Dealers who sell and lease crop-spraying machines need a battery-powered spraying drone for contractors. These work small and broken fields where a tractor damages the crop or cannot enter. One operator brings the machine on a pickup, unfolds it without tools, sprays, and changes battery and liquid between flights all day. It must hold its height over the crop, warn of obstacles ahead and send the pilot a live picture. Spray, fertiliser, dust, rain and a gentle hose-down are daily conditions.

It is a mid-priced working machine. Cost matters, but a crash costs more, so the loss of one rotor must not bring it down out of control. Dealers expect to take 300 a year. It must use the battery packs that the contractors already own, and spray tips that any farm shop sells.

| Need | Target or limit |
|---|---|
| Liquid carried | 30 l |
| Take-off mass, full | at most 75 kg |
| Folded size | at most 1,350 long, 1,050 wide, 900 mm high |
| Open, over the blade tips | at most 3.1 m each way |
| Hover with full tank | at least 6 min on 80 % of a charge |
| Spray rate | at least 6 l/min at 3 bar |
| Swath | at least 7 m |
| One rotor lost, full tank | controlled landing |
| Landing, full tank | 3 g, on all feet |
| Standing, full or empty | on a 15 degree slope |
| Tank and battery | out without tools |
| Electronics | work after rain and hose-down |
| Spray tips | ISO 10625 sizes |
| Battery pack (given) | 240 x 136 x 280 mm, 10 kg, 51.8 V, 28 Ah |

## Design

**1. What the air asks for.** I budget 36 kg with the battery and an empty tank, so 66 kg full, or 647 N. The rotors must also survive losing one of their number.
- Four rotors are the cheapest layout, but with one gone the rest cannot balance the machine.
- Eight add two arms, two joints and two motors.
- Six give 108 N each in a hover. If one stops, its opposite is stopped too. The other four then need 6/4 x 4.1 = 6.2 N m each, against the motor's 8 N m peak. They cannot hold heading and tilt separately, so the machine may turn as it comes down.

**2. Rotors and motors.** A 914 mm rotor sweeps 0.656 m². Its ideal power is 108^1.5 / √(2 x 1.225 x 0.656) = 885 W, or 5.3 kW for six. At 56 % overall efficiency that is 9.5 kW, or 183 A. I buy a sealed power unit: motor, controller and clamp for a 40 mm tube, driving directly on two ball bearings. It is rated at 4.5 N m and a full hover takes 4.1. Rated torque therefore runs out at 66 x 4.5/4.1 = 72 kg, before the brief's 75 kg.

The side rotors stand 868 mm out, and the nearest discs, nose to front, clear each other by 37 mm. Open, the machine is 2.79 m long and 2.65 m wide over the blades.

**3. Folding six arms into a pickup.** The front arms swing aft and the rear arms forward inside them, each by 98 degrees. If the nose arm also swung level, its end would lie about 535 mm to one side, past the 525 mm half-width allowed, and across a front arm's root. So nose and tail fold down. Their motors then hang about 24 mm above flat ground, and their nozzles swing past it at 12 mm, which is little.

**4. A joint that locks by hand.** A tongue turns in a fork on an 8 mm hardened pin. A sleeve slides 30 mm along the arm toward the frame, then takes six turns of M52 x 2 and draws the tongue's flange onto the fork's tips. A toggle clamp would be quicker, but it pulls on one side only, while the sleeve pulls all round. Peak lift is 108 x 8/4.1 = 211 N. On the longest arm that gives 211 x 0.617 = 130 N m at the flange. If the sleeve took it all in bending, its thinnest ring (6,040 mm³) would see 22 MPa. Two squeezed polyurethane washers should hold a folded arm and brake a falling one; their grip is still to be measured.

**5. Arm tubes and decks.** The decks are phenolic laminate, which insulates under the power boards. The tubes are glass-epoxy, 40 x 2 mm, rolled with most fibres lengthwise. Neither corrodes the aluminium beside it, as carbon does when fertiliser wets the joint. At the cross bolt in the socket the peak is 211 x 0.54 = 114 N m. If the tube carried it alone, the bolt's holes would leave 1,780 mm³ and 64 MPa. Phenolic tube breaks at some 60 to 120 MPa, depending on grade, which is too close for an arm in flight, and at about 7 GPa the long arm would bend some 18 mm in a hover. Glass-epoxy laid this way should stand 250 MPa or more, and at about 20 GPa the arm bends some 6 mm. Flight control may not live even with that. The six tubes weigh 0.4 kg more than phenolic ones, which still leaves 66 kg full, to the nearest kilogram. Before the first flight I load-test a tube at the cross bolt, since the holes raise the stress beside them.

**6. The frame between the arms.** Two 30 x 40 box beams and three cross members leave one bay for the tank and one for the battery. Decks above and below clamp the arm stubs. Screws in clearance holes would slip, so 6 mm dowels carry the moment: 211 x 0.750 = 158 N m over 43 mm between decks is 3.7 kN, or 1.8 kN on each of two dowels. On 6 x 3 mm of laminate that is 102 MPa. With all front arms at peak, each beam's one dowel per deck takes (2 x 3.7 x sin 13° + the nose's 2.6)/2 = 2.1 kN, or 117 MPa. Both need a load test.

**7. Liquid ahead, battery behind.** The tank's centre lies 100 mm ahead of the datum and the pack's 129 mm behind. With the rest taken as centred, the centre of mass lies 26 mm ahead when full and 36 mm behind when empty, and the rotors trim that. A tank below the frame would need longer legs. This one hangs through it, with shoulders on the beams, and lifts straight out with its outlets. One turn bar holds both tank and battery.

**8. Spray in the downwash.** A boom would be one more thing to fold, so each arm carries a forked hanger with two 110-015 flat-fan nozzles. Twelve at 0.59 l/min and 3 bar make 7.1 l/min. Two 5 l/min pumps each feed three arms through 8 mm hose. Nozzles with anti-drip valves stop the flow at the tip.

**9. Blades.** A blade of about 90 g with its centre 0.18 m out pulls 0.09 x 0.18 x 440² = 3.1 kN at 4,200 rpm. A ground bush seated in hub and strap takes this, so the M6 bolt only clamps. The eye's two sides leave about 165 mm² of PA6-GF30, or 19 MPa on average. Lift also bends the neck, which has to be worked out.

**10. Legs.** Two bent loops of 25 x 1.5 mm tube splay to 282 mm each side. At 3 g, shared evenly, a foot takes 66 x 9.81 x 3/4 = 486 N. At 133 mm from the socket that is 65 N m on 614 mm³, or 105 MPa in 6061-T6. Cranked braces tie the legs, and the front one carries the radars.

**11. Current, signals and weather.** The pack feeds a front and a rear board through the left beam, and each board feeds three motors. There is no main fuse, since a blown one would drop the aircraft; the pack's own protection guards the rail. Its trip would drop the aircraft too, so its limit must lie above the 183 A and the peaks. Pulling the battery plug isolates the machine. Leads enter the boxes through grommets and rubber bushes, and walls bedded in sealant close the sides. The two feed slots under the left beam need seals, which aren't in the model yet. The compass stands on 35 mm pillars, away from the feed current.

**Making 300 a year**
- Beams, stubs and posts: sawn stock, drilled in jigs. Walls of 4 mm give M4 a full diameter of thread.
- Cross members, box walls and brace saddles: extruded sections, so sawing leaves only holes to make.
- Forks, tongues, latch post and inserts: turned 6061-T6, milled where needed.
- Hub and strap: milled 7075-T6.
- Brackets and cradle: laser-cut and bent 2 mm 5052-H32; the receiver plate stays flat.
- Legs and braces: tube bent soft, then aged.
- Blades, hangers, sleeves, clips and caps: injection moulded; 1,800 sleeves a year repay a mould.
- Tank: rotomoulded HDPE. Covers: vacuum-formed ASA.
- Bought: power units, pumps, nozzles, fittings, radars, camera, controller, connectors, pins and fasteners.

**Order of assembly**
1. Join beams and cross members; dowel and screw the lower decks, stubs, forks and box walls.
2. Add leg sockets, loops, braces, cradle, tank buffers and latch post.
3. Fit boards, controller, radio, camera, radars and pumps.
4. Build each arm aside, with its propeller balanced as a unit.
5. Pass the motor's plugs through the fork, close the slit bush round the leads, and pin the arm.
6. Dowel the upper decks; fit receiver and covers.
7. Lower the tank, connect two hoses and the level sensor, add the battery, and fit the turn bar.

For service, an arm comes off at its pin, once the cover and upper deck are off and its leads and hose are unplugged.

**Check against the brief**

| Target | Verdict |
|---|---|
| 30 l | To be checked with the baffle in: without it about 32.7 l inside, over 31 l of it below the filler mouths, estimated |
| 75 kg | To be weighed: 66 kg estimated |
| Folded size | Met: about 1,190 x 910 x 780 mm |
| Open size | Met: 2.79 m |
| 6 min hover | To be tested: 28 x 0.8/183 x 60 = 7.3 min |
| 6 l/min | To be tested: the tips pass 7.1 l/min, but the pumps' flow at 3 bar is not yet measured |
| 7 m swath | To be tested |
| Rotor loss | To be tested: 4 x 211 = 844 N against 647 N, but heading is not held; the control, and how long the motors bear 6.2 N m, come first |
| 3 g landing | To be tested: legs at 105 MPa |
| 15 degree slope | Met: at least 232 mm of base ahead or behind, under 560 mm of height, gives 22 degrees |
| Tank and battery without tools | Met: latch, push-in hoses and plugs |
| Rain and hose-down | To be tested with the slots sealed; dust, spray and fertiliser too |
| ISO tips | Met: size 015 |
| Given pack | Fits at nominal size: 0.5 mm clear on each side in the guides, 2 mm at the lips; the buyer must give its tolerance, plug and current limit |
| 300 a year | Not shown: the processes suit it, but the hours per machine aren't worked out |
| Unfolding without tools | Met: six sleeves turned by hand |
| One operator | Open: about 26 kg to lift without the pack, or some 24 kg with the tank out too; the usual 25 kg guide is for loads held close, and this one is too wide for that, so it needs a ramp or hoist |
| Height over crop, obstacle warning, live picture | To be tested: two radars and a camera are fitted |
| Mid price | Not costed |

**Weak spots still open:** soft arms, whose natural frequency must be worked out and the tubes thickened if it is too low; little ground clearance when folded, which needs longer legs; and a compass that still has to be calibrated against battery current.

**The two gravest:** fatigue in the nylon blades, which could throw one at a bystander, and a tank without baffles, whose surging load could upset the flight. Before the first flight I run blades at peak lift until they fail, and set a replacement life well short of that. Control of the surge is missed: the model that follows has no baffle. One must pass the 70 mm filler mouths or be moulded in, hold fast, rinse clean, and take up no more than the litre or so to spare above 30. Its form has to be worked out, then proved in half-full flights.

The load tests of the tubes and of the decks at their dowels, the blades' life, the arms' natural frequency and the pack's current limit hold up the first flight; the baffle, the slots' seals and the longer legs hold up the first delivery.

design.py (build123d, millimetres) builds the pieces and their assembly, and ends with product, the parts list, where each made piece names the folder of its shop programs. Its other words: bodies: what moves as one, the first standing still; joins: how the copies of a body hold; joints: a tree, each at 0 in the pose drawn; stops: copies that meet at the end of a range; order: each copy with the way it comes from, and how far; show: about six seconds of the product at work; carries: the load of its use; yearly: how many are made in a year; spec: the ratings, loads, sizes and flows of such a product; drives: what moves each axis; tools: tool points with their payload; balances: it walks, flies, swims or balances; harnesses: wires and cables with their ends, holds and runs, cut to length. Part 1 of 4:

FILE: design.py
"""Six-rotor crop sprayer, 30 litres, with folding arms; drawn folded. The nose points to -y."""

import functools
import math
from collections import defaultdict, namedtuple

from build123d import *


# A drilled hole: mouth, way in, size, depth, the length of thread if it is tapped, and whether it is reamed.
Bore = namedtuple("Bore", "at along d depth thread reamed", defaults=[0, False])
# An arm: end of its stub, heading when open, roll that turns the hinge's +Y to the folding side,
# rotor sense (1 anticlockwise from above) and the angle at which the rotor is parked.
Arm = namedtuple("Arm", "name kind x y heading roll sense parked")
# A nozzle hanger: its stem from the rotor's axis, its two eyes from the stem, and the heights of its fork and of the eyes' undersides.
Hanger = namedtuple("Hanger", "x eyes fork bottom")

UP, DOWN, RIGHT, LEFT, AFT, FORE = (Vector(v) for v in [(0, 0, 1), (0, 0, -1), (1, 0, 0), (-1, 0, 0), (0, 1, 0), (0, -1, 0)])
SIDES = (-1, 1)
ON_BASE = (Align.CENTER, Align.CENTER, Align.MIN)
HANGING = (Align.CENTER, Align.CENTER, Align.MAX)
CLEAR = {3: 3.4, 4: 4.5, 5: 5.5, 6: 6.6}
PITCH = {3: 0.5, 4: 0.7, 5: 0.8, 6: 1, 14: 1.5, 16: 1, 36: 1, 52: 2}
LEAD_IN = 0.5

# Arms
ARM_Z = 560
FOLD = 98
FRONT_STUB, FRONT_SWEEP = (294, -401), 13
REAR_STUB, REAR_SWEEP = (215, 412), 8
NOSE_Y, TAIL_Y = -428, 462
ARMS = [
    Arm("rear left", "Rear", -REAR_STUB[0], REAR_STUB[1], 180 - REAR_SWEEP, 0, 1, 1),
    Arm("rear right", "Rear", *REAR_STUB, REAR_SWEEP, 180, 1, -1),
    Arm("front left", "Front", -FRONT_STUB[0], FRONT_STUB[1], 180 + FRONT_SWEEP, 180, -1, -6),
    Arm("front right", "Front", *FRONT_STUB, -FRONT_SWEEP, 0, -1, 6),
    Arm("nose", "End", 0, NOSE_Y, -90, -90, 1, 0),
    Arm("tail", "End", 0, TAIL_Y, 90, -90, -1, 0),  # folds down like the nose arm
]
REACH = {"Front": 589, "Rear": 659, "End": 494}  # from the stub's end to the rotor's axis
STUB_LENGTH = {"Front": 195, "Rear": 115, "End": 56}
STUB, STUB_WALL, BOX_RADIUS = 40, 4, 1
TUBE_D, TUBE_WALL = 40, 2

# Centre frame; heights count from the arms' level
BEAM_X, BEAM_W, BEAM_WALL = 150, 30, 4  # the walls give the M4 screws a diameter of thread
BEAM_FRONT, BEAM_REAR = -346, 381
BEAM_IN, BEAM_OUT = BEAM_X - BEAM_W / 2, BEAM_X + BEAM_W / 2
WIRE_SLOT, WIRE_SLOT_YS, FEED_SLOT_YS, LINER = (56, 20), (-296, 285), (5, 157), 1.5
CROSS_YS, CROSS_W, CROSS_FLANGE, CROSS_WEB = (-248, 48, 222), 10, 12, 4
CROSS_SCREW_Z = 12
CROSS_DECK_XS = (-110, -50, 0, 50, 110)
DECK_T = 3
DECK_TOP = STUB / 2 + DECK_T
DECK_OUTLINE = {  # right halves
    "Front": [(163, -243), (163, -280), (208, -342), (156, -397), (88, -414)],
    "Rear": [(88, 447), (154, 428), (196, 366), (163, 300), (163, 217)],
}
BEAM_DECK_YS = {"Front": (-272, -302, -332), "Rear": (255, 310, 365)}
STUB_DECK_XS = {"Front": (-187, -150), "Rear": (-106, -87, -68), "End": (-50,)}
DOWEL_D, DOWEL_LENGTH, DOWEL_SEAT = 6, 10, 5.98  # dowels carry the arms' moments from the stubs through the decks into the beams
STUB_DOWELS = {"Front": [(-180, 0), (-142, 0)], "Rear": [(-104, 0), (-68, 0)], "End": [(-28, -11), (-28, 11)]}
BEAM_DOWEL_YS = {"Front": -317, "Rear": 338}
WALL_ROOT, WALL_PLAY, WALL_SCREW_XS = -20, 0.2, (20, 64)  # walls from the end stub to the side stubs close each box, bedded in sealant
TRIM_LENGTH, TRIM_DEPTH, TRIM_WALL, TRIM_GAP = 30, 6, 1.2, STUB_WALL - 0.2  # on the edge of a stub's mouth that the motor's leads bend round
DECK_PLUGS = {"Front": (104, -312), "Rear": (98, 345)}
DECK_PLUG_HOLE, DECK_PLUG_D = 40, 50
GROMMET_AT, GROMMET_HOLE, GROMMET_CIRCLE = (46, -373), 25, 14
THIN_LEAD, THICK_LEAD = 3, 3.8
GROMMET_WAYS = {  # side of the grommet, heading and size of each lead's hole
    "left pump": (-1, 180, THICK_LEAD), "left flow meter": (-1, 90, THIN_LEAD), "obstacle radar": (-1, 270, THIN_LEAD),
    "level sensor": (-1, 0, THIN_LEAD), "right pump": (1, 0, THICK_LEAD), "right flow meter": (1, 120, THIN_LEAD), "camera": (1, 240, THIN_LEAD),
}
POST_X, POST_W, POST_DEPTH, POST_SCREW_Z = 78, 10, 18, -10

# Folding joint, along x from the stub's end
PLUG, PLUG_LENGTH, PLUG_CORNER_D, FORK_BORE = 31.7, 42, 43, 24  # the bore passes an XT90 plug
PLUG_SCREW_XS, PLUG_SCREW_Y, PLUG_SIDE_XS = (-8, -32), 11.5, (-12, -28)
LOCK_THREAD, LOCK_THREAD_LENGTH = 52, 18  # M52 x 2
FORK_D, FORK_TIP, FORK_GAP = 49, 42, 22
PIN_X, PIN_Y, PIN_D, PIN_LENGTH, PIN_THREAD, PIN_SPOT_D, PIN_LEAD_IN = 32, 13, 8, 32, 10, 10, 0.3
TONGUE_PIN_D = PIN_D + 0.2  # the play lets the sleeve draw the flange onto the fork's tips
KNUCKLE_R, KNUCKLE_Y = FORK_TIP - PIN_X, 11  # off the pin's axis, so that the flange lifts clear as it swings
TONGUE_W, TONGUE_START, LUG_R = 21.9, 20, 9
HEEL, STOP_Y, STOP_R = 9.5, 17.5, 5  # folded, the tongue's flat heel lies on a block in the fork's gap
EDGE_BREAK, BORE_EASE, WIREWAY_EASE = 1, 9.5, 3  # chamfers on the cheeks and where the leads bend
HINGE_WASHER, HINGE_WASHER_SEAT = (16, 10, 2.5), (16.4, 2.05)  # squeezed 0.4, the pair holds a folded arm and brakes a falling one
LEAD_BUSH, LEAD_BUSH_X = (FORK_BORE + 0.6, 10, 12), -20  # grips the motor's leads, and shuts the fork's bore
FLANGE_END, SOCKET_D, SOCKET_FLOOR, SOCKET_END = 48, 44.8, 54, 128
LOCK_RING, LOCK_RING_X, LOCK_GROOVE_W = (46, 2), 45, 2.6  # O-ring that keeps the sleeve from shaking loose
WIREWAY, WIREWAY_Y, WIREWAY_R = (25, 16), -6, 5.5
SLEEVE_LENGTH, SLEEVE_D, SLEEVE_TRAVEL, SLEEVE_RIBS, SLEEVE_PLAY = 56, 58, 42, 12, 0.3
COLLAR_D, COLLAR_WALL, COLLAR_LENGTH = 50, 2.4, 30
COLLAR_X = FLANGE_END + SLEEVE_LENGTH
CROSS_BOLT_X = COLLAR_X + COLLAR_LENGTH / 2
CLIP_W, CLIP_WALL, CLIP_EYE_Z, CLIP_SCREW_Z, CLIP_SLIT, CLIP_BOSS = 7, 2.5, -36, -26.5, 1.2, (6.4, 6)
CLIP_X, CLIP_FROM_HANGER, CLIPS = 184, 140, {"Front": 3, "Rear": 3, "End": 2}
HOSE_D, MAIN_HOSE_D = 8, 12
HOSE_BORES = {HOSE_D: 5, MAIN_HOSE_D: 8}

# Power unit, about the point where the rotor's axis meets the arm's
TUBE_END, MOUNT_D, MOUNT_START, MOUNT_END = 30, 48, -82, 42
MOUNT_SCREW_XS, MOUNT_SCREW_Z, MOUNT_LUG_W = (-38, -30), -29, 16
CLOCK_X, CLOCK_BOSS, CLOCK_HOLE = -70, (10, 26), 4.1  # a screw through the mount into the tube sets the rotor upright
HANGER_Z, HANGER_SCREWS, HANGER_PAD = -30, 26, 36
MOTOR_SCREWS, MOTOR_SCREW_LENGTH, MOTOR_FLOOR, LENS_THREAD, LENS_SPIGOT = (28, 38), 30, 2.5, 36, 5
ESC_Z, MOTOR_Z, BELL_Z, BELL_TOP, MOTOR_D = 26, 46, 63, 92, 104
STATOR_D, STATOR_Z, STATOR_H, STATOR_TEETH, MAGNETS = 96, 67, 16, 36, 40
SHAFT_D, BEARING_D, BEARING_RACE_D, BEARING_W, BEARING_ZS = 12, 28, 17.1, 8, (52, 74)  # 6001
HUB_T, HUB_W, HUB_BOSS_D, HUB_PATTERN, HUB_PILOT = 10, 28, 50, (36, 20), 10  # the screws stand clear of the strap
BLADE_PIVOT, STRAP_T, STRAP_RECESS = 37, 5.5, (20, 1)
BUSH_D, BUSH_PLAY, BUSH_SEAT, WASHER_D, WASHER_T = 10, 0.02, 2, 25, 1  # fitted in hub and strap, the bush takes the blade's pull
EYE_INSERT, INSERT_FACES, INSERT_COLLAR = (18, BUSH_D + 0.1), (-5, 8.2), (25, 2)  # moulded into the blade's root, and keyed by its collar
ROOT_D, ROOT_SETBACK, BLADE_TOE = 32, 0.2, 2.5
DISC_SPRING, DISC_FITTED = (20, 10.2, 0.5, 1.15), 0.8  # DIN 2093 C20, 210 N as fitted: it keeps the blade where it is put
BLADE_SWINGS = (242, 221)  # until the blade meets the other one's root, or a screw of the hub
BLADE_Z = BELL_TOP + HUB_T + WASHER_T - INSERT_FACES[0]
STRAP_Z = BLADE_Z + INSERT_FACES[1] + WASHER_T + DISC_FITTED
BUSH_H = STRAP_Z - BELL_TOP - HUB_T + 2 * BUSH_SEAT
BLADE_ROWS = [  # 36 inch rotor: station, leading edge, trailing edge, thickness, pitch angle
    (6, 13, -13, 6, 0), (20, 15, -15, 6.2, 2), (45, 18, -22, 5.6, 11), (75, 22, -34, 4.8, 17), (105, 24, -38, 4.5, 18),
    (150, 23, -34, 4.4, 16), (210, 21, -27, 4.2, 13), (280, 18, -21, 3.8, 11), (350, 14, -16, 3.2, 9), (400, 10, -13, 2.7, 8), (420, 4, -12, 2.2, 8),
]

# Nozzle hangers, from the top of the plate
HANGER_PLATE, HANGER_PLATE_T, HANGER_BAR, HANGER_W, HANGER_WALL = 35, 4, 20, 14, 3
SIDE_HANGER = Hanger(-5, (-182, 120), -218, -280)
END_HANGER = Hanger(-63, (-98, 98), -200, -254)  # further inboard, to clear the ground as the arm folds
EYE_D, EYE_H, EYE_CORE_D, NOZZLE_THREAD = 20, 28, 12.2, 14
TEE_Z, TEE_T, TEE_PITCH, TEE_HALF = -100, 14, 14, 20

# Tank; heights count from the arms' level
TANK_FRONT, TANK_REAR, TANK_HALF, TANK_WALL, TANK_R = -240, 40, 170, 3.5, 12
TANK_BAR = 0.05  # the head of liquid; a valve in each cap lets air in and out
TANK_Y = (TANK_FRONT + TANK_REAR) / 2
TANK_TOP, TANK_BOTTOM, TANK_BROW, TANK_EAVE = 198, -300, 138, 136
SUMP_TOP, SUMP_BOTTOM, SUMP_R, SUMP_CORNER = 268, 246, 18, 16
BAND_SPAN, BAND_W, BAND_FLANK = 262, 90, (14, 30)  # a raised band stiffens each side of the sump
TANK_CORNER, SHOULDER_SLOPE, BROW_SLOPE = (65, 45), 35, 26
TANK_STEPS, TANK_STEP_W, STEP_H, STEP_SLOPE, STEP_R = [(-203, 141), (-136, 177)], 170, 28, 35, 6
NECK_X, NECK_D, NECK_H, NECK_BORE, NECK_R = 126, 90, 24, 70, 6
NECK_PITCH, NECK_THREAD_H, NECK_TIP, NECK_FLANK, NECK_PLAY = 5, 2, 1.2, 30, 0.6
NECK_THREAD_Z, NECK_HALF_TURNS, NECK_BREAK = 8.6, 3, 30
DRAIN_D, DRAIN_BORE, DRAIN_PITCH, DRAIN_HALF_TURNS, DRAIN_CAP_D = 55.5, 36, 6, 2, 66  # canister thread S60 x 6
TANK_FOOT, TANK_FEET = (30, 32), (160, 190)  # set down, the tank stands clear of its drain cap
POCKET, POCKET_R, POCKET_DRAFT = (70, 24, 23), 6, 2  # in the rear face; the latch lies over its lower ledge
END_BUFFER, END_BUFFER_X, SIDE_BUFFER, SIDE_BUFFER_Y = (15, 8.6), 80, (10, 3.2), 70  # they take up the sump's play in the frame
NECK_Z = TANK_EAVE + (TANK_HALF - NECK_X) * math.tan(math.radians(SHOULDER_SLOPE))
CAP_H, CAP_WALL, CAP_RIBS, CAP_VENT, GASKET_T, GASKET_SQUEEZE = 24, 3, 16, 8, 2, 0.3
CAP_D, CAP_BORE, CAP_Z = 99.5, NECK_D + 1, NECK_H + GASKET_T - GASKET_SQUEEZE
GASKET_D = CAP_BORE + 0.8
FLUTE_W, FLUTE_DEPTH, FLUTE_TOP, FLUTE_SLOPE, FLUTE_R = 104, 26, -50, 25, 7  # the fittings lie in it, and lift out with the tank
OUTLET_X, OUTLET_Z = 36, -278
BUSHING_HOLE, BUSHING_BORE, BUSHING_FLANGE, BUSHING_H, STEM_D, BARB = 22, 15, 2, 9, 16, (18, 4)
DIP_LENGTH, DIP_SLOPE = 44, 16

# Covers
COVER_T, SKIRT_Z, SKIRT_DRAFT, FACE_DRAFT, COVER_R, SKIRT_R = 2, -28, 2, 6, 6, 10
RECESS_HALF, RECESS_DEPTH, NOTCH_TOP, NOTCH_R = 66, 4.4, 25, 6
NOTCHES = {  # for the stubs and beams, right half: x, width, and from which y to which they are cut
    "Front": [(0, 43, -424, -414), (188, 42, -402, -351)],
    "Rear": [(0, 43, 457, 447), (179, 35, 436, 379), (154, 43, 203, 220)],
}
SKIRT_X, SKIRT_SCREW_Z, SKIRT_SCREW_YS = 168.8, 12, {"Front": -260, "Rear": 245}
COVER_OUTLINE = {  # right halves, at the skirt's lower edge; the front cover is trimmed open toward the tank
    "Front": [(SKIRT_X, -215), (SKIRT_X, -276), (224, -344), (163, -404), (92, -426)],
    "Rear": [(92, 459), (160, 436), (214, 364), (SKIRT_X, 292), (SKIRT_X, 205)],
}
FRONT_COVER_EDGE, COVER_WASHER = -246, (7, 3.1, 1)
COVER_ROWS = {  # y, crown, depth of the middle channel, ridge (x, z), valley (x, z), height at the wing
    "Front": [(-436, 44, 0, (88, 41), (140, 36), 32), (-360, 69, 0, (110, 63), (160, 44), 36), (-290, 88, 1, (134, 79), (178, 52), 43),
              (-205, 104, 8, (160, 96), (196, 70), 60)],
    "Rear": [(198, 125, 7, (108, 115), (172, 62), 52), (300, 121, 1, (104, 110), (172, 62), 48), (385, 106, 0, (96, 96), (160, 58), 42),
             (468, 64, 0, (88, 58), (140, 48), 36)],
}
ROOF_HALF, CHANNEL_HALF = 240, 0.55  # the channel's edge, as a share of the ridge's x
LAMP_Y, LAMP_Z, LAMP_HOLE = 423, 42, 11  # status lamp, above the tail arm

# Landing gear
LEG_D, LEG_WALL, LEG_BEND, GEAR_Y = 25, 1.5, 60, -10
LEG_TOP_Y, TOE_Y, HEEL_Y, ARCH_Y = 225, 362, 160, 95
KNEE_Z, ARCH_Z, FOOT_X = 470, 135, 282
FOOT_D, FOOT_BORE, FOOT_LENGTH, FOOT_Y = 38, 24, 80, 238
LEG_FLANGE, LEG_SOCKET_D, LEG_SOCKET_H, LEG_SCREWS, LEG_BOLT_Z = (30, 52, 5), 30, 42, (16, 42), -26
LEG_TOP = ARM_Z - STUB / 2 - LEG_FLANGE[2]
BRACE_Z, BRACE_D, BRACE_WALL, BRACE_BEND, BRACE_START, BRACE_BOLT, BRACE_CRANK = 272, 16, 1.5, 60, 20, 33, 95
LEG_CLIP_W, LEG_CLIP_WALL, LEG_CLIP_BORE, LEG_CLIP_MOUTH, LEG_CLIP_EYE = 18, 1.6, 24, 18, 18.5  # the leg springs its jaws open
SADDLE_LENGTH, SADDLE_WALL, SADDLE_BACK, SADDLE_REACH, SADDLE_PLAY = 26, 3, 8, 41, 0.3

# Battery bay
BATTERY, BATTERY_R, BATTERY_Y, BATTERY_Z = (240, 136, 280), 12, 129, -190  # 14 cells, 28 Ah
SHEET_T, SHEET_R, SHEET_CORNER = 2, 2, 4
CRADLE_W, CRADLE_TOP, CRADLE_BAR, CRADLE_LIP = 128, 16, 20, (180, 20)
FLARE, FLARE_SLOPE = 20, 30  # the lips open out, and lead a tilted battery home
GUIDE, GUIDE_PLAY, GUIDE_LEAD, GUIDE_SCREW_Y, GUIDE_SEAT, GUIDE_COUNTERBORE = (32, 150, 20), 0.5, 2, 42, 5, 8
LATCH_Y, LATCH_Z = CROSS_YS[1], BATTERY_Z + BATTERY[2] + 0.5  # one turn bar holds tank and battery down
LATCH_LENGTH, LATCH_W, LATCH_T, LATCH_PLAY = 50, 14, 5, 0.3
LATCH_POST_D, LATCH_PIVOT_D, LATCH_STUD, LATCH_STUD_IN, TOMMY_HOLE = 10, 7, 16, 7, 3
LATCH_RUBBER, LATCH_SQUEEZE, LATCH_WASHER = (12, LATCH_PIVOT_D, 2), 0.4, (12, 4.3, 1)
INLET_Y, INLET_Z, INLET_OFFSET, INLET_H, INLET_SCREWS = 105, -4, 18, 32, (68, 24)
PLUG_GRIP, PLUG_NOSE = (26, 54, 32), (20, 48, 22)  # two 12 mm contacts and two signal pins
LEAD_AT, LEAD_BOSS = (-92, 40), 4

# Pumps and sensors
PUMP_X, PUMP_Y, PUMP_Z, PUMP_BODY, PUMP_SCREWS = 100, -308, -46, (60, 56, 76), (44, 28)
PUMP_PORT_X, PUMP_PORT_Z, PUMP_SCREW_Z, PORT_THREAD = 50, -20, -50, 16
BANJO_OUTLETS = {  # side, height and heading of the swivel that feeds each arm
    "front left": (-1, -14, 212), "rear left": (-1, -32, 123), "tail": (-1, -50, 131),
    "front right": (1, -14, -32), "rear right": (1, -32, 57), "nose": (1, -50, 255),
}
BANJO_REACH, METER_LENGTH, METER_Z, METER_D, METER_T = 26, 62, -27, 32, 20  # the drum turns past the pump as it is screwed in
ELBOW_H, ELBOW_REACH, SENSOR_H = 14, 25, 14
PUMP_BRACKET = (262, 97)  # width and drop
CAMERA, CAMERA_Y, CAMERA_Z, CAMERA_LAMP_X, CAMERA_SCREWS, CAMERA_BRACKET_W = (108, 24, 30), -390, -72, 39, 25, 42
RADAR_X, RADAR, RADAR_BRACKET, RADAR_SCREWS, RADAR_BOLTS = -68, (68, 68, 20), (92, 28, 86, 62), 44, 72
RADOME, TERRAIN_RADAR, STATUS_LAMP = (60, 60, 2), (60, 56, 18), (24, 12, 26)
GPS_Y, GPS_D, GPS_H, GPS_SOCKET_Z = -279, 64, 16, 5
GPS_PILLAR_X, GPS_LIFT, GPS_PLATE_W = 36, 35, 14  # the pillars lift the compass away from the battery current
AERIAL_X, AERIAL_LENGTH = -48, 128
BOARD, BOARD_SCREWS, BOARD_LIFT = (112, 56, 1.6), [(-21, -23), (21, -23), (-51, 23), (51, 23)], 8
BOARD_YS, BOARD_NOTCH = {"Front": -320, "Rear": 354}, (26, 11)  # the notch leaves fingers room at the end arm's plug
BOARD_PLUGS = {"J1": (-32, -16), "J2": (0, 9), "J3": (32, -16), "J5": (-19, -13), "J6": (-9, 22), "J7": (19, -13),
               "J8": (7, 22), "J9": (24, 9), "J10": (40, 9), "J11": (-19, 22)}
FEED_STUDS = {"VBAT": (-46, 3), "GND": (-31, 19)}
STUD_FOOT, STUD_SPIGOT, STUD_LENGTH, FEED_HOLE, LUG_T = (11, 6), (6.8, 3), 10, 7, 2
FEED_CLAMP, FEED_CLAMP_EYE, FEED_CLAMPS = (17.5, 1.5, 12), (15, 10.3), {"Front": (-98, -323), "Rear": (-30, 256)}
VOLTS, MOTOR_AMPS, PUMP_AMPS, MODULE_AMPS = 51.8, 35, 1.4, 0.9  # at the rated torque, or in a full hover on a pack run down to 45 V
UNITS = {  # size, place in the front box, and JST GH sockets (x, y, pins)
    "Flight controller": ((76, 34, 14), (0, -273), {
        "left meter": (-28, -9, 3), "radars": (-14, -9, 4), "front": (0, -9, 6), "level": (14, -9, 3), "right meter": (28, -9, 3),
        "supply": (-30, 8, 5), "battery": (-17, 8, 2), "rear": (-3, 8, 6), "satellites": (13, 8, 4), "radio": (28, 8, 4)}),
    "Power module": ((40, 24, 12), (-82, -268), {"12 V": (-8, 4, 2), "5 V": (8, 4, 5)}),
    "Radio receiver": ((46, 34, 13), (84, -273), {"link": (-14, 8, 4), "supply": (2, 8, 2), "camera": (-14, -9, 4)}),
}


# ---------------------------------------------------------------- shared geometry

def tan(degrees):
    return math.tan(math.radians(degrees))


def toward(degrees):
    return RIGHT.rotate(Axis.Z, degrees)


def spot(place, *point):
    """A point of a piece, in the frame that the piece is placed in."""
    return (place * Pos(*point)).position


def way(place, direction):
    return spot(place, direction) - place.position


def facing(point, direction):
    return Plane(point, z_dir=direction).location


def grid(across, along):
    return [(i * across / 2, j * along / 2) for i in SIDES for j in SIDES]


def both_halves(half):
    """A clockwise outline from its right half."""
    return half + [(-x, y) for x, y in reversed(half)]


def inset(outline, depths):
    """A clockwise outline with each side moved inward; side k ends at corner k."""
    corners = [Vector(p) for p in outline]
    normals = [(b - a).normalized().cross(UP) for a, b in zip(corners[-1:] + corners, corners)]
    moved = []
    for corner, m, n, d, e in zip(corners, normals, normals[1:] + normals[:1], depths, depths[1:] + depths[:1]):
        turn = m.cross(n).Z
        moved.append((corner.X + (d * n.Y - e * m.Y) / turn, corner.Y + (e * m.X - d * n.X) / turn))
    return moved


def drills(bores):
    """What a list of holes takes away. Threads are plain; the tap drill runs on below them."""
    tools = []
    for bore in bores:
        mouth = Plane(bore.at, z_dir=bore.along)
        if bore.thread:
            tools.append(Solid.make_cylinder(bore.d / 2, bore.thread, mouth))
        tools.append(Solid.make_cylinder((bore.d - PITCH[bore.d] if bore.thread else bore.d) / 2, bore.depth, mouth))
    return tools


def wall_thread(at, along, d, wall):
    """A thread right through a wall."""
    return Bore(at, along, d, wall + 4 * PITCH[d], wall + 2.2 * PITCH[d])


def turned(profile, axis=Axis.Z):
    """A solid of revolution from (diameter, station) points."""
    points = [(d / 2, 0, s) if axis == Axis.Z else (s, d / 2, 0) for d, s in profile]
    return Solid.revolve(Face(Wire.make_polygon(points)), 360, axis)


def stub_place(arm):
    return Pos(arm.x, arm.y) * Rot(Z=arm.heading)


def arms_of(end):
    return [arm for arm in ARMS if (arm.y < 0) == (end == "Front")]


def post_places(end):
    """The cover posts; each one's -y face lies on the inside of the cover's sloping end."""
    face = max(abs(y) for _, y in COVER_OUTLINE[end]) - COVER_T / math.cos(math.radians(FACE_DRAFT)) + SKIRT_Z * tan(FACE_DRAFT)
    return [Rot(Z=0 if end == "Front" else 180) * Pos(side * POST_X, -face) for side in SIDES]


def wall_run(end):
    """The right wall of a box: its place at the end stub, its length, and the mitres against that stub's side and the side stub's end."""
    _, side_arm, end_arm = arms_of(end)
    out = math.copysign(STUB / 2, end_arm.y)
    start = spot(stub_place(end_arm), WALL_ROOT, 0) + RIGHT * (STUB / 2 + WALL_PLAY)
    run = spot(stub_place(side_arm), -STUB_LENGTH[end] - WALL_PLAY, out) - start
    heading = math.degrees(math.atan2(run.Y, run.X))
    return Pos(start) * Rot(Z=heading), run.length, (heading, heading - side_arm.heading)


def wall_places(end):
    return [Rot(Y=turn) * wall_run(end)[0] for turn in (0, 180)]


def board_place(end):
    return Pos(0, BOARD_YS[end], BOARD_LIFT - STUB / 2) * Rot(Z=0 if end == "Front" else 180)


def deck_screws(end):
    """Where a deck is screwed down, by what the screws go into."""
    arms = arms_of(end)
    return {
        "stub": [spot(stub_place(arm), x, side * PLUG_SCREW_Y) for arm in arms for x in STUB_DECK_XS[arm.kind] for side in SIDES],
        "fork": [spot(stub_place(arms[-1]), x, 0) for x in PLUG_SIDE_XS[1:]],
        "beam": [Vector(side * BEAM_X, y) for side in SIDES for y in BEAM_DECK_YS[end]],
        "cross": [Vector(x, CROSS_YS[0 if end == "Front" else -1]) for x in CROSS_DECK_XS],
        "post": [spot(place, 0, POST_DEPTH - POST_W / 2) for place in post_places(end)],
        "wall": [spot(place, x, 0) for place in wall_places(end) for x in WALL_SCREW_XS],
    }


def deck_dowels(end):
    return {
        "stub": [spot(stub_place(arm), *at) for arm in arms_of(end) for at in STUB_DOWELS[arm.kind]],
        "beam": [Vector(side * BEAM_X, BEAM_DOWEL_YS[end]) for side in SIDES],
    }


def dowel_seats(points):
    """Reamed through the upper and the lower wall of a box tube."""
    return [Bore((x, y, z * STUB / 2), DOWN * z, DOWEL_SEAT, DOWEL_LENGTH, reamed=True) for x, y in points for z in SIDES]


# ---------------------------------------------------------------- centre frame

def beam_bores(side):
    top, wall = STUB / 2, BEAM_W / 2
    bores = [wall_thread((0, y, z * top), DOWN * z, 4, BEAM_WALL) for ys in BEAM_DECK_YS.values() for y in ys for z in SIDES]
    bores += [Bore((wall, y, z * CROSS_SCREW_Z), LEFT, CLEAR[4], BEAM_W + 1) for y in CROSS_YS[1:2] for z in SIDES]
    for y in (CROSS_YS[0], CROSS_YS[-1]):  # under the covers the screws' heads lie inside the beam
        bores += [Bore((side * wall, y, z * CROSS_SCREW_Z), LEFT * side, d, depth) for z in SIDES
                  for d, depth in ((7.5, BEAM_WALL + 1), (CLEAR[4], BEAM_W + 1))]
    bores += [wall_thread((x, GEAR_Y + end * LEG_TOP_Y + y, -top), UP, 4, BEAM_WALL) for end in SIDES for x, y in grid(*LEG_SCREWS)]
    bores += [wall_thread((side * wall, y, SKIRT_SCREW_Z), LEFT * side, 3, BEAM_WALL) for y in SKIRT_SCREW_YS.values()]
    bores += [wall_thread((-side * wall, BATTERY_Y + end * GUIDE_SCREW_Y, 0), RIGHT * side, 4, BEAM_WALL) for end in SIDES]
    if side < 0:
        bores += [wall_thread((-wall, INLET_Y + y, z), RIGHT, 3, BEAM_WALL) for y, z in grid(*INLET_SCREWS)]
    return bores + dowel_seats((0, y) for y in BEAM_DOWEL_YS.values())


def beam(side):
    with BuildPart() as tube:
        with BuildSketch(Plane.XZ):
            RectangleRounded(BEAM_W, STUB, BOX_RADIUS)
            Rectangle(BEAM_W - 2 * BEAM_WALL, STUB - 2 * BEAM_WALL, mode=Mode.SUBTRACT)
        extrude(amount=BEAM_REAR + BEAM_W, both=True)
        split(bisect_by=Plane((0, BEAM_FRONT, 0), z_dir=toward(90 - side * FRONT_SWEEP)))
        split(bisect_by=Plane((0, BEAM_REAR, 0), z_dir=toward(side * REAR_SWEEP - 90)))
        with BuildSketch(Plane.YZ):  # the leads leave the beam into the end boxes
            with Locations([(y, 0) for y in WIRE_SLOT_YS]):
                SlotOverall(*WIRE_SLOT)
        extrude(amount=-side * BEAM_W, mode=Mode.SUBTRACT)
        if side < 0:
            with BuildSketch():  # the battery feeds come in from below
                with Locations([(0, y) for y in FEED_SLOT_YS]):
                    SlotOverall(*WIRE_SLOT, rotation=90)
            extrude(amount=-STUB, mode=Mode.SUBTRACT)
        add(drills(beam_bores(side)), mode=Mode.SUBTRACT)
    return tube.part


def make_left_beam():
    return beam(-1)


def make_right_beam():
    return beam(1)


def cross_section():
    with BuildSketch() as section:
        Rectangle(CROSS_WEB, STUB)
        with Locations([(0, z * (STUB - CROSS_FLANGE) / 2) for z in SIDES]):
            Rectangle(CROSS_W, CROSS_FLANGE)
        fillet(section.vertices(), 1)
    return section.sketch


def flange_bores(stations):
    return [Bore((x, 0, z * STUB / 2), DOWN * z, 4, 9.6, 8.2) for x in stations for z in SIDES]


CROSS_BORES = [Bore((x * BEAM_IN, 0, z * CROSS_SCREW_Z), LEFT * x, 4, 15, 12) for x in SIDES for z in SIDES] + flange_bores(CROSS_DECK_XS)


def make_cross_member():
    with BuildPart() as member:
        extrude(Plane.YZ * cross_section(), amount=BEAM_IN, both=True)
        add(drills(CROSS_BORES), mode=Mode.SUBTRACT)
    return member.part


def box_wall(end):
    _, length, (first, last) = wall_run(end)
    with BuildPart() as wall:
        extrude(Plane.YZ * cross_section(), amount=length + CROSS_W, both=True)
        split(bisect_by=Plane((0, 0, 0), z_dir=toward(-first)))
        split(bisect_by=Plane((length, 0, 0), z_dir=toward(180 - last)))
        add(drills(flange_bores(WALL_SCREW_XS)), mode=Mode.SUBTRACT)
    return wall.part


def make_front_box_wall():
    return box_wall("Front")


def make_rear_box_wall():
    return box_wall("Rear")


def fork_screws(kind):
    """Mouth and outward way of each screw that holds a fork in its stub."""
    if kind == "End":
        return [(Vector(x, y * STUB / 2, z * PLUG_SCREW_Y), AFT * y) for x in PLUG_SCREW_XS[1:] for y in SIDES for z in SIDES]
    screws = [(Vector(x, y * PLUG_SCREW_Y, z * STUB / 2), UP * z) for x in PLUG_SCREW_XS for y in SIDES for z in SIDES]
    return screws + [(Vector(x, y * STUB / 2, 0), AFT * y) for x in PLUG_SIDE_XS for y in SIDES if kind == "Front"]


def stub_bores(kind):
    bores = [Bore(at, -out, CLEAR[4], STUB_WALL + 1) for at, out in fork_screws(kind)]
    bores += [wall_thread((x, y * PLUG_SCREW_Y, z * STUB / 2), DOWN * z, 4, STUB_WALL) for x in STUB_DECK_XS[kind] for y in SIDES for z in SIDES]
    if kind == "End":
        bores += [Bore((PLUG_SIDE_XS[1], 0, STUB / 2), DOWN, CLEAR[4], STUB + 1)]
    if kind == "Front":
        bores += [wall_thread((AERIAL_X, 0, -STUB / 2), UP, 6, STUB_WALL)]
    return bores + dowel_seats(STUB_DOWELS[kind])


def stub(kind):
    with BuildPart() as tube:
        with BuildSketch(Plane.YZ):
            RectangleRounded(STUB, STUB, BOX_RADIUS)
            Rectangle(STUB - 2 * STUB_WALL, STUB - 2 * STUB_WALL, mode=Mode.SUBTRACT)
        extrude(amount=-STUB_LENGTH[kind])
        add(drills(stub_bores(kind)), mode=Mode.SUBTRACT)
    return tube.part


def make_front_stub():
    return stub("Front")


def make_rear_stub():
    return stub("Rear")


def make_end_stub():
    return stub("End")


def deck(end, upper):
    with BuildPart() as plate:
        with BuildSketch() as plan:
            Polygon(*reversed(both_halves(DECK_OUTLINE[end])), align=None)
            if not upper:  # the leg sockets sit on the bare beams
                with Locations([(side * BEAM_X, GEAR_Y + math.copysign(LEG_TOP_Y, BOARD_YS[end])) for side in SIDES]):
                    Rectangle(LEG_FLANGE[0] + 4, LEG_FLANGE[1] + 4, mode=Mode.SUBTRACT)
            fillet(plan.vertices(), 4)
            with Locations([(at.X, at.Y) for row in deck_screws(end).values() for at in row]):
                Circle(CLEAR[4] / 2, mode=Mode.SUBTRACT)
            with Locations([at for row in deck_dowels(end).values() for at in row]):
                Circle(DOWEL_D / 2, mode=Mode.SUBTRACT)
            if upper:
                with Locations(both_halves([DECK_PLUGS[end]])):
                    Circle(DECK_PLUG_HOLE / 2, mode=Mode.SUBTRACT)
                if end == "Front":
                    with Locations(both_halves([(GPS_PILLAR_X, GPS_Y)])):
                        Circle(CLEAR[3] / 2, mode=Mode.SUBTRACT)
            else:
                with Locations([tuple(spot(board_place(end), *at))[:2] for at in BOARD_SCREWS]):
                    Circle(CLEAR[3] / 2, mode=Mode.SUBTRACT)
                with Locations(FEED_CLAMPS[end]):
                    Circle(CLEAR[4] / 2, mode=Mode.SUBTRACT)
                if end == "Front":
                    with Locations(both_halves([GROMMET_AT])):
                        Circle(GROMMET_HOLE / 2, mode=Mode.SUBTRACT)
        extrude(amount=DECK_T)
    return plate.part


def make_front_upper_deck():
    return deck("Front", True)


def make_front_lower_deck():
    return deck("Front", False)


def make_rear_upper_deck():
    return deck("Rear", True)


def make_rear_lower_deck():
    return deck("Rear", False)


POST_FACE = Plane((0, POST_SCREW_Z * tan(FACE_DRAFT), POST_SCREW_Z), z_dir=(0, -1, tan(FACE_DRAFT)))
POST_BORES = [Bore(POST_FACE.origin, -POST_FACE.z_dir, 3, 9, 7.5)]
POST_BORES += [Bore((0, POST_DEPTH - POST_W / 2, z * STUB / 2), DOWN * z, 4, 10.5, 8.5) for z in SIDES]


def make_cover_post():
    lean = STUB / 2 * tan(FACE_DRAFT)
    with BuildPart() as post:
        with BuildSketch(Plane.YZ):
            Polygon((-lean, -STUB / 2), (POST_DEPTH, -STUB / 2), (POST_DEPTH, STUB / 2), (lean, STUB / 2), align=None)
        extrude(amount=POST_W / 2, both=True)
        add(drills(POST_BORES), mode=Mode.SUBTRACT)
    return post.part


# ---------------------------------------------------------------- folding joints and arms

FORK_BORES = [Bore((x, y * PLUG_SCREW_Y, z * PLUG / 2), DOWN * z, 4, 8.3, 7) for x in PLUG_SCREW_XS for y in SIDES for z in SIDES]
FORK_BORES += [wall_thread((x, y * PLUG / 2, 0), FORE * y, 4, (PLUG - FORK_BORE) / 2) for x in PLUG_SIDE_XS for y in SIDES]
FORK_PLUG_PROFILE = [(PLUG_CORNER_D - 4, -PLUG_LENGTH), (PLUG_CORNER_D, 2 - PLUG_LENGTH), (PLUG_CORNER_D, 0), (FORK_D, 0), (LOCK_THREAD, 1.5)]
FORK_NOSE_PROFILE = [(LOCK_THREAD, LOCK_THREAD_LENGTH - 1.5), (FORK_D, LOCK_THREAD_LENGTH), (FORK_D, FORK_TIP - LEAD_IN),
                     (FORK_D - 2 * LEAD_IN, FORK_TIP)]
FOLDED_HEEL = Pos(PIN_X, PIN_Y) * Rot(Z=FOLD) * Pos(0, HEEL)
BORE_EASE_Y, WIREWAY_EASE_Y = FORK_BORE / 2 + EDGE_BREAK - BORE_EASE, WIREWAY_Y + WIREWAY[0] / 2 + EDGE_BREAK - WIREWAY_EASE


def fork_gap():
    """The room for the tongue. The stop block is left standing on the folding side."""
    with BuildPart() as gap:
        add(block((LOCK_THREAD_LENGTH, FORK_TIP), (0, FORK_D), (-FORK_GAP / 2, FORK_GAP / 2)))
        split(bisect_by=Plane(FOLDED_HEEL.position, z_dir=way(FOLDED_HEEL, FORE)))
        with BuildSketch(Plane.YZ.offset(LOCK_THREAD_LENGTH)):
            with Locations((STOP_Y, 0)):
                RectangleRounded(2 * FORK_D, FORK_GAP, STOP_R, align=(Align.MAX, Align.CENTER))
        extrude(amount=FORK_TIP - LOCK_THREAD_LENGTH)
    return gap.part


def make_hinge_fork():
    with BuildPart() as fork:
        add(turned([(FORK_BORE, -PLUG_LENGTH), *FORK_PLUG_PROFILE, *FORK_NOSE_PROFILE, (FORK_BORE, FORK_TIP)], Axis.X))
        with BuildSketch(Plane.YZ):  # square plug for the stub
            Circle(LOCK_THREAD)
            Rectangle(PLUG, PLUG, mode=Mode.SUBTRACT)
        extrude(amount=-PLUG_LENGTH, mode=Mode.SUBTRACT)
        add(fork_gap(), mode=Mode.SUBTRACT)
        with BuildSketch(Plane.XZ):  # lead-in for the tongue and its washers
            with Locations((FORK_TIP, 0)):
                RegularPolygon(FORK_GAP / 2 + EDGE_BREAK, 4)
        extrude(amount=FORK_D, both=True, mode=Mode.SUBTRACT)
        with BuildSketch():  # the flange swings round this knuckle
            with Locations((PIN_X, KNUCKLE_Y), (LOCK_THREAD_LENGTH, KNUCKLE_Y + KNUCKLE_R)):
                Rectangle(FORK_D, FORK_D, align=Align.MIN)
            with Locations((PIN_X, KNUCKLE_Y)):
                Circle(KNUCKLE_R, mode=Mode.SUBTRACT)
            with Locations((PIN_X, PIN_Y)):
                Circle(PIN_D / 2)
        extrude(amount=FORK_D, both=True, mode=Mode.SUBTRACT)
        with Locations([facing((PIN_X, PIN_Y, z * PIN_LENGTH / 2), UP * z) for z in SIDES]):  # seats of the pin's screws
            Cylinder(PIN_SPOT_D / 2, FORK_D / 4, align=ON_BASE, mode=Mode.SUBTRACT)
            Cone(0, PIN_D / 2 + PIN_LEAD_IN, PIN_D / 2 + PIN_LEAD_IN, align=HANGING, mode=Mode.SUBTRACT)
        with Locations([facing((LOCK_THREAD_LENGTH, y * BORE_EASE_Y, 0), RIGHT) for y in SIDES]):
            Cone(0, BORE_EASE, BORE_EASE, align=HANGING, mode=Mode.SUBTRACT)
        add(drills(FORK_BORES), mode=Mode.SUBTRACT)
    return fork.part


def cross_bolt_bore(x, d):
    return [Bore((x, 0, d / 2), DOWN, 5.3, d + 1)]


TUBE_SEAT_D = TUBE_D + 0.15  # bond line
TONGUE_PROFILE = [(FORK_D, FLANGE_END), (SOCKET_D, FLANGE_END), (SOCKET_D, SOCKET_END - LEAD_IN), (SOCKET_D - 2 * LEAD_IN, SOCKET_END)]
SEAT_PROFILE = [(TUBE_SEAT_D + 2 * LEAD_IN, SOCKET_END), (TUBE_SEAT_D, SOCKET_END - LEAD_IN), (TUBE_SEAT_D, SOCKET_FLOOR)]


def make_hinge_tongue():
    with BuildPart() as tongue:
        add(turned([(0, TONGUE_START), (FORK_D, TONGUE_START), *TONGUE_PROFILE, *SEAT_PROFILE, (0, SOCKET_FLOOR)], Axis.X))
        with BuildSketch(Plane.YZ.offset(LOCK_RING_X)):  # groove for the lock ring
            Circle(FORK_D)
            Circle(LOCK_RING[0] / 2, mode=Mode.SUBTRACT)
        extrude(amount=LOCK_GROOVE_W / 2, both=True, mode=Mode.SUBTRACT)
        with BuildSketch(Plane.YZ):  # flats
            Circle(FORK_D)
            Rectangle(3 * FORK_D, TONGUE_W, mode=Mode.SUBTRACT)
        extrude(amount=FORK_TIP, mode=Mode.SUBTRACT)
        with BuildSketch(Plane.YZ):  # way for the motor's leads
            with Locations((WIREWAY_Y, 0)):
                RectangleRounded(*WIREWAY, WIREWAY_R)
        extrude(amount=SOCKET_FLOOR + 1, mode=Mode.SUBTRACT)
        with BuildSketch(Plane.YZ):  # the lug is cut back to swing clear of the fork's floor
            Rectangle(FORK_D, FORK_D, align=(Align.MIN, Align.CENTER))
        extrude(amount=PIN_X - LUG_R, mode=Mode.SUBTRACT)
        with BuildSketch():  # the flat heel, and the lug's round corner
            with Locations((FORK_TIP, PIN_Y)):
                Rectangle(FORK_D, FORK_D, align=(Align.MAX, Align.MIN))
            with Locations((PIN_X - LUG_R, PIN_Y + HEEL)):
                RectangleRounded(FORK_D, FORK_D, LUG_R, align=(Align.MIN, Align.MAX), mode=Mode.SUBTRACT)
        extrude(amount=FORK_D, both=True, mode=Mode.SUBTRACT)
        with BuildSketch(Plane.YZ.offset(PIN_X - LUG_R)):  # the edge that the leads bend round
            with Locations((WIREWAY_EASE_Y, 0)):
                SlotCenterToCenter(2 * WIREWAY_EASE, 2 * WIREWAY_EASE, rotation=90)
        extrude(amount=2 * EDGE_BREAK, taper=45, mode=Mode.SUBTRACT)
        with Locations([facing((PIN_X, PIN_Y, z * TONGUE_W / 2), UP * z) for z in SIDES]):
            CounterBoreHole(TONGUE_PIN_D / 2, HINGE_WASHER_SEAT[0] / 2, HINGE_WASHER_SEAT[1])
        add(drills(cross_bolt_bore(CROSS_BOLT_X, SOCKET_D)), mode=Mode.SUBTRACT)
    return tongue.part


SLEEVE_THREAD_LENGTH = LOCK_THREAD_LENGTH + SLEEVE_TRAVEL - FLANGE_END + 1
SLEEVE_INSIDE = [(LOCK_THREAD - PITCH[LOCK_THREAD] + 0.1, 0), (FORK_D + SLEEVE_PLAY, SLEEVE_TRAVEL), (SOCKET_D + 2 * SLEEVE_PLAY, SLEEVE_TRAVEL),
                 (SOCKET_D + SLEEVE_PLAY, SLEEVE_LENGTH)]


def sleeve_moulding():
    with BuildPart() as sleeve:
        add(turned([*SLEEVE_INSIDE, (COLLAR_D + 1, SLEEVE_LENGTH), (SLEEVE_D - 2, SLEEVE_TRAVEL), (SLEEVE_D, 0)]))
        with BuildSketch():  # grip ribs
            with PolarLocations(SLEEVE_D / 2 - 0.2, SLEEVE_RIBS):
                Rectangle(4, 5)
        extrude(amount=SLEEVE_TRAVEL - 1, taper=1.5)
    return sleeve.part


def make_lock_sleeve():
    with BuildPart() as sleeve:
        add(sleeve_moulding())
        Cylinder(LOCK_THREAD / 2, SLEEVE_THREAD_LENGTH, align=ON_BASE, mode=Mode.SUBTRACT)
    return sleeve.part


def make_collar():
    with BuildPart() as collar:
        with BuildSketch(Plane.YZ):
            Circle(COLLAR_D / 2)
            Circle(COLLAR_D / 2 - COLLAR_WALL, mode=Mode.SUBTRACT)
        extrude(amount=COLLAR_LENGTH)
        add(drills(cross_bolt_bore(COLLAR_LENGTH / 2, COLLAR_D)), mode=Mode.SUBTRACT)
    return collar.part


def tube_length(kind):
    return REACH[kind] + TUBE_END - SOCKET_FLOOR


def tube_bores(kind):
    across = UP if kind == "End" else AFT
    clock = Bore(RIGHT * (REACH[kind] + CLOCK_X - SOCKET_FLOOR) + across * TUBE_D / 2, -across, CLOCK_HOLE, TUBE_D + 1)
    return [*cross_bolt_bore(CROSS_BOLT_X - SOCKET_FLOOR, TUBE_D), clock]


def arm_tube(kind):
    with BuildPart() as tube:
        with BuildSketch(Plane.YZ):
            Circle(TUBE_D / 2)
            Circle(TUBE_D / 2 - TUBE_WALL, mode=Mode.SUBTRACT)
        extrude(amount=tube_length(kind))
        add(drills(tube_bores(kind)), mode=Mode.SUBTRACT)
    return tube.part


def make_front_arm_tube():
    return arm_tube("Front")


def make_rear_arm_tube():
    return arm_tube("Rear")


def make_end_arm_tube():
    return arm_tube("End")


CLIP_LUGS = CLIP_SLIT + 2 * CLIP_WALL
CLIP_BORES = [Bore((CLIP_LUGS / 2, CLIP_SCREW_Z, 0), LEFT, d, depth) for d, depth in ((2.3, CLIP_LUGS + CLIP_BOSS[1]), (3.1, CLIP_LUGS / 2))]


def make_hose_clip():
    with BuildPart() as clip:
        with BuildSketch():
            Circle(TUBE_D / 2 + CLIP_WALL)
            Rectangle(CLIP_LUGS, -CLIP_EYE_Z, align=(Align.CENTER, Align.MAX))
            with Locations((0, CLIP_EYE_Z)):
                Circle(HOSE_D / 2 + CLIP_WALL)
                Circle(HOSE_D / 2, mode=Mode.SUBTRACT)
            Circle(TUBE_D / 2, mode=Mode.SUBTRACT)
            Rectangle(CLIP_SLIT, 2 * TUBE_D, align=(Align.CENTER, Align.MAX), mode=Mode.SUBTRACT)
        extrude(amount=CLIP_W / 2, both=True)
        add(drills([Bore((-CLIP_SLIT / 2, CLIP_SCREW_Z, 0), LEFT, *CLIP_BOSS)]))  # boss for the screw
        add(drills(CLIP_BORES), mode=Mode.SUBTRACT)
    return clip.part


# ---------------------------------------------------------------- rotors

HUB_SCREWS = grid(*HUB_PATTERN)
PIVOTS = [(0, side * BLADE_PIVOT) for side in SIDES]


def make_blade_hub():
    with BuildPart() as hub:
        with BuildSketch() as plan:
            SlotCenterToCenter(2 * BLADE_PIVOT, HUB_W, rotation=90)
            Circle(HUB_BOSS_D / 2)
            fillet(plan.vertices().filter_by(lambda v: 1 < abs(v.Y) < HUB_BOSS_D / 2), 10)
            Circle(HUB_PILOT / 2, mode=Mode.SUBTRACT)
            with Locations(HUB_SCREWS):
                Circle(CLEAR[4] / 2, mode=Mode.SUBTRACT)
            with Locations(PIVOTS):  # M6
                Circle(3, mode=Mode.SUBTRACT)
        extrude(amount=HUB_T)
        with Locations([(*at, HUB_T) for at in PIVOTS]):
            Cylinder(BUSH_D / 2, BUSH_SEAT, align=HANGING, mode=Mode.SUBTRACT)
    return hub.part


def make_hub_strap():
    with BuildPart() as strap:
        with BuildSketch():
            SlotCenterToCenter(2 * BLADE_PIVOT, HUB_W, rotation=90)
        extrude(amount=STRAP_T)
        with BuildSketch(Plane.XY.offset(STRAP_T)):
            SlotCenterToCenter(2 * BLADE_PIVOT, STRAP_RECESS[0], rotation=90)
        extrude(amount=-STRAP_RECESS[1], mode=Mode.SUBTRACT)
        with Locations(PIVOTS):
            Hole(CLEAR[6] / 2)
            Cylinder(BUSH_D / 2, BUSH_SEAT, align=ON_BASE, mode=Mode.SUBTRACT)
    return strap.part


# Share of the chord from the leading edge, and shares of the thickness above and below the edges' land
AEROFOIL = [(0, 0, 0), (0.07, 0.42, 0.2), (0.3, 0.75, 0.25), (0.65, 0.52, 0.1), (1, 0, 0)]
SHANK, SHANK_END = [(0, 0, 0), (0.16, 0.7, 0.24), (0.5, 0.75, 0.25), (0.84, 0.7, 0.24), (1, 0, 0)], 20  # the neck is full to its edges
EDGE_LAND = 1


def chord_ends(row, sense):
    x, lead, trail, _, pitch = row
    return [Vector(x, sense * y, y * tan(pitch)) for y in (lead, trail)]


def insert_body(bore):
    (low, high), outside, (collar, width) = INSERT_FACES, EYE_INSERT[0], INSERT_COLLAR
    near, far = ((low + high + side * width) / 2 for side in SIDES)
    return turned([(bore, low), (outside, low), (outside, near), (collar, near), (collar, far), (outside, far), (outside, high), (bore, high)])


def make_root_insert():
    with BuildPart() as insert:
        add(insert_body(EYE_INSERT[1]))
    return insert.part


def blade_moulding(sense):
    """A blade whose root is still solid."""
    sections = []
    for row in BLADE_ROWS:
        nose, tail = chord_ends(row, sense)
        shape = SHANK if row[0] <= SHANK_END else AEROFOIL
        back = [nose + (tail - nose) * u + UP * (EDGE_LAND / 2 + v * (row[3] - EDGE_LAND)) for u, v, _ in shape]
        belly = [nose + (tail - nose) * u + DOWN * (EDGE_LAND / 2 + v * (row[3] - EDGE_LAND)) for u, _, v in shape]
        curves = [Edge.make_spline(points, parameters=list(range(len(shape)))) for points in (back, belly)]
        sections.append(Wire([curves[0], Edge.make_line(back[-1], belly[-1]), curves[1], Edge.make_line(belly[0], back[0])]))
    low, high = INSERT_FACES[0] + ROOT_SETBACK, INSERT_FACES[1] - ROOT_SETBACK
    with BuildPart() as vane:
        add(Solid.make_loft(sections))
        add(turned([(0, high), (ROOT_D - 0.4, high), (ROOT_D, 0), (ROOT_D - 0.4, low), (0, low)]).rotate(Axis.Z, 120))
        split(bisect_by=Plane.YZ.offset(0.4 - ROOT_D / 2))  # flat for the gate
    return vane.part


def blade(sense):
    """Blades are paired by their moment about the eye, and each propeller is balanced as a whole."""
    with BuildPart() as vane:
        add(blade_moulding(sense))
        add(insert_body(0), mode=Mode.SUBTRACT)
    return vane.part


def make_anticlockwise_blade():
    return blade(1)


def make_clockwise_blade():
    return blade(-1)


# ---------------------------------------------------------------- nozzle hangers

def hanger_outline(kind, width, top, short):
    """The Y as one polygon: bars of that width, the stem from top, the branches ending short of the eyes' axes."""
    sides = []
    for x in kind.eyes:
        side, fall = math.copysign(1, x), (kind.bottom + EYE_H / 2 - kind.fork) / abs(x)
        half, end = width / 2 * math.hypot(1, fall), abs(x) - short
        sides.append([(side * width / 2, top), (side * width / 2, kind.fork + fall * width / 2 + half),
                      (side * end, kind.fork + fall * end + half), (side * end, kind.fork + fall * end - half),
                      (side * 4, kind.fork + fall * 4 - half)])
    return Face(Wire.make_polygon(sides[0] + sides[1][::-1]))

def hanger_pocket(kind):
    """The hollow of the channel section, open toward -y, with the boss for the tee's screw."""
    outline = hanger_outline(kind, HANGER_BAR - 2 * HANGER_WALL, -HANGER_PLATE_T - 0.2, EYE_D / 2 - 0.8)
    with BuildPart() as pocket:
        extrude(Plane.XZ.offset(HANGER_W / 2 + 1) * outline, amount=HANGER_WALL - HANGER_W - 1, taper=1.5)
        with Locations(facing((0, HANGER_W / 2, TEE_Z), FORE)):
            Cone(3.5, 3.2, 10, align=ON_BASE, mode=Mode.SUBTRACT)
    return pocket.part


def hanger_bores(kind):
    bores = [Bore((x, y, 0), DOWN, CLEAR[3], HANGER_PLATE_T + 1) for x, y in grid(HANGER_SCREWS, HANGER_SCREWS)]
    bores += [Bore((0, 0, 0), DOWN, 7, HANGER_PLATE_T + 1)]  # takes the gate away
    return bores + [wall_thread((x, 0, kind.bottom), UP, NOZZLE_THREAD, EYE_H) for x in kind.eyes]


def eye_cores(kind):
    return [Solid.make_cone(EYE_CORE_D / 2, EYE_CORE_D / 2 - 0.3, EYE_H, Plane((x, 0, kind.bottom))) for x in kind.eyes]


def hanger_moulding(kind):
    outline = Plane.XZ * hanger_outline(kind, HANGER_BAR, -1, 2)
    with BuildPart() as fork:
        extrude(outline, amount=HANGER_W / 2, taper=3, both=True)
        with BuildSketch(Plane.XZ):  # plate
            Rectangle(HANGER_PLATE, HANGER_PLATE_T, align=(Align.CENTER, Align.MAX))
        extrude(amount=HANGER_PLATE / 2, taper=0.6, both=True)
        with Locations([(x, 0, kind.bottom) for x in kind.eyes]):
            Cylinder(EYE_D / 2, EYE_H, align=ON_BASE)
        add([hanger_pocket(kind), *eye_cores(kind)], mode=Mode.SUBTRACT)
        with Locations(facing((0, HANGER_W / 2, TEE_Z), FORE)):
            Cylinder(1.15, 8, align=ON_BASE, mode=Mode.SUBTRACT)
    return fork.part


def hanger(kind):
    with BuildPart() as fork:
        add(hanger_moulding(kind))
        add(drills(hanger_bores(kind)), mode=Mode.SUBTRACT)
    return fork.part


def make_side_hanger():
    return hanger(SIDE_HANGER)


def make_end_hanger():
    return hanger(END_HANGER)


# ---------------------------------------------------------------- tank

NECKS = [Pos(side * NECK_X, TANK_Y, NECK_Z) * Rot(Y=side * SHOULDER_SLOPE) for side in SIDES]
SUMP_FRONT = TANK_FRONT + 2
DRAIN = Pos(0, TANK_Y, TANK_BOTTOM) * Rot(Y=180)
TANK_MOUTHS = [Bore(spot(neck, 0, 0, NECK_H), way(neck, DOWN), d, NECK_H) for neck, d in zip([*NECKS, DRAIN], (NECK_BORE, NECK_BORE, DRAIN_BORE))]
TANK_BORES = [Bore((x, SUMP_FRONT + FLUTE_DEPTH, OUTLET_Z), AFT, BUSHING_HOLE, 2 * TANK_WALL) for x in (-OUTLET_X, OUTLET_X, 0)]


def tank_facets():
    """A point and the outward normal of each sloping face of the tank's head."""
    across, along = TANK_CORNER
    facets = [((0, TANK_FRONT, TANK_BROW), (0, -tan(BROW_SLOPE), 1)), ((0, TANK_REAR, TANK_BROW + 20), (0, 1, 1))]
    for side in SIDES:
        facets.append(((side * TANK_HALF, 0, TANK_EAVE), (side * tan(SHOULDER_SLOPE), 0, 1)))
        for end, y in zip(SIDES, (TANK_FRONT, TANK_REAR)):
            facets.append(((side * (TANK_HALF - across), y, 0), (side * along, end * across, 0)))
            facets.append(((side * TANK_HALF, y - end * along, TANK_EAVE - 34), (side, end * 0.65, 1)))
    return facets


def neck_helix(play, degrees, d=NECK_D, pitch=NECK_PITCH):
    """A stretch of a neck's trapezoidal thread; with play, the groove that takes it."""
    crest, tip, height = d / 2 + NECK_THREAD_H + play, NECK_TIP / 2, NECK_THREAD_H + 0.45
    half = tip + height * tan(NECK_FLANK)
    section = Face(Wire.make_polygon([(crest, 0, -tip), (crest - height, 0, -half), (crest - height, 0, half), (crest, 0, tip)]))
    return Solid.sweep(section, Wire(Edge.make_helix(pitch, pitch * degrees / 360, crest)), is_frenet=True).rotate(Axis.Z, NECK_BREAK / 2)


def neck_body(d, depth):
    with BuildPart() as neck:
        with Locations((0, 0, NECK_H - depth)):
            Cylinder(d / 2 - depth, NECK_H + 10, align=HANGING)
        fillet(neck.edges().sort_by(Axis.Z)[-1], NECK_R - depth)
        if depth:  # the wall rounds off inside the neck's root
            add(turned([(0, -depth - 1), (d - 0.8 * depth, -depth - 1), (d - 0.8 * depth, -depth), (d - 2.9 * depth, 0), (0, 0)]))
    return neck.part
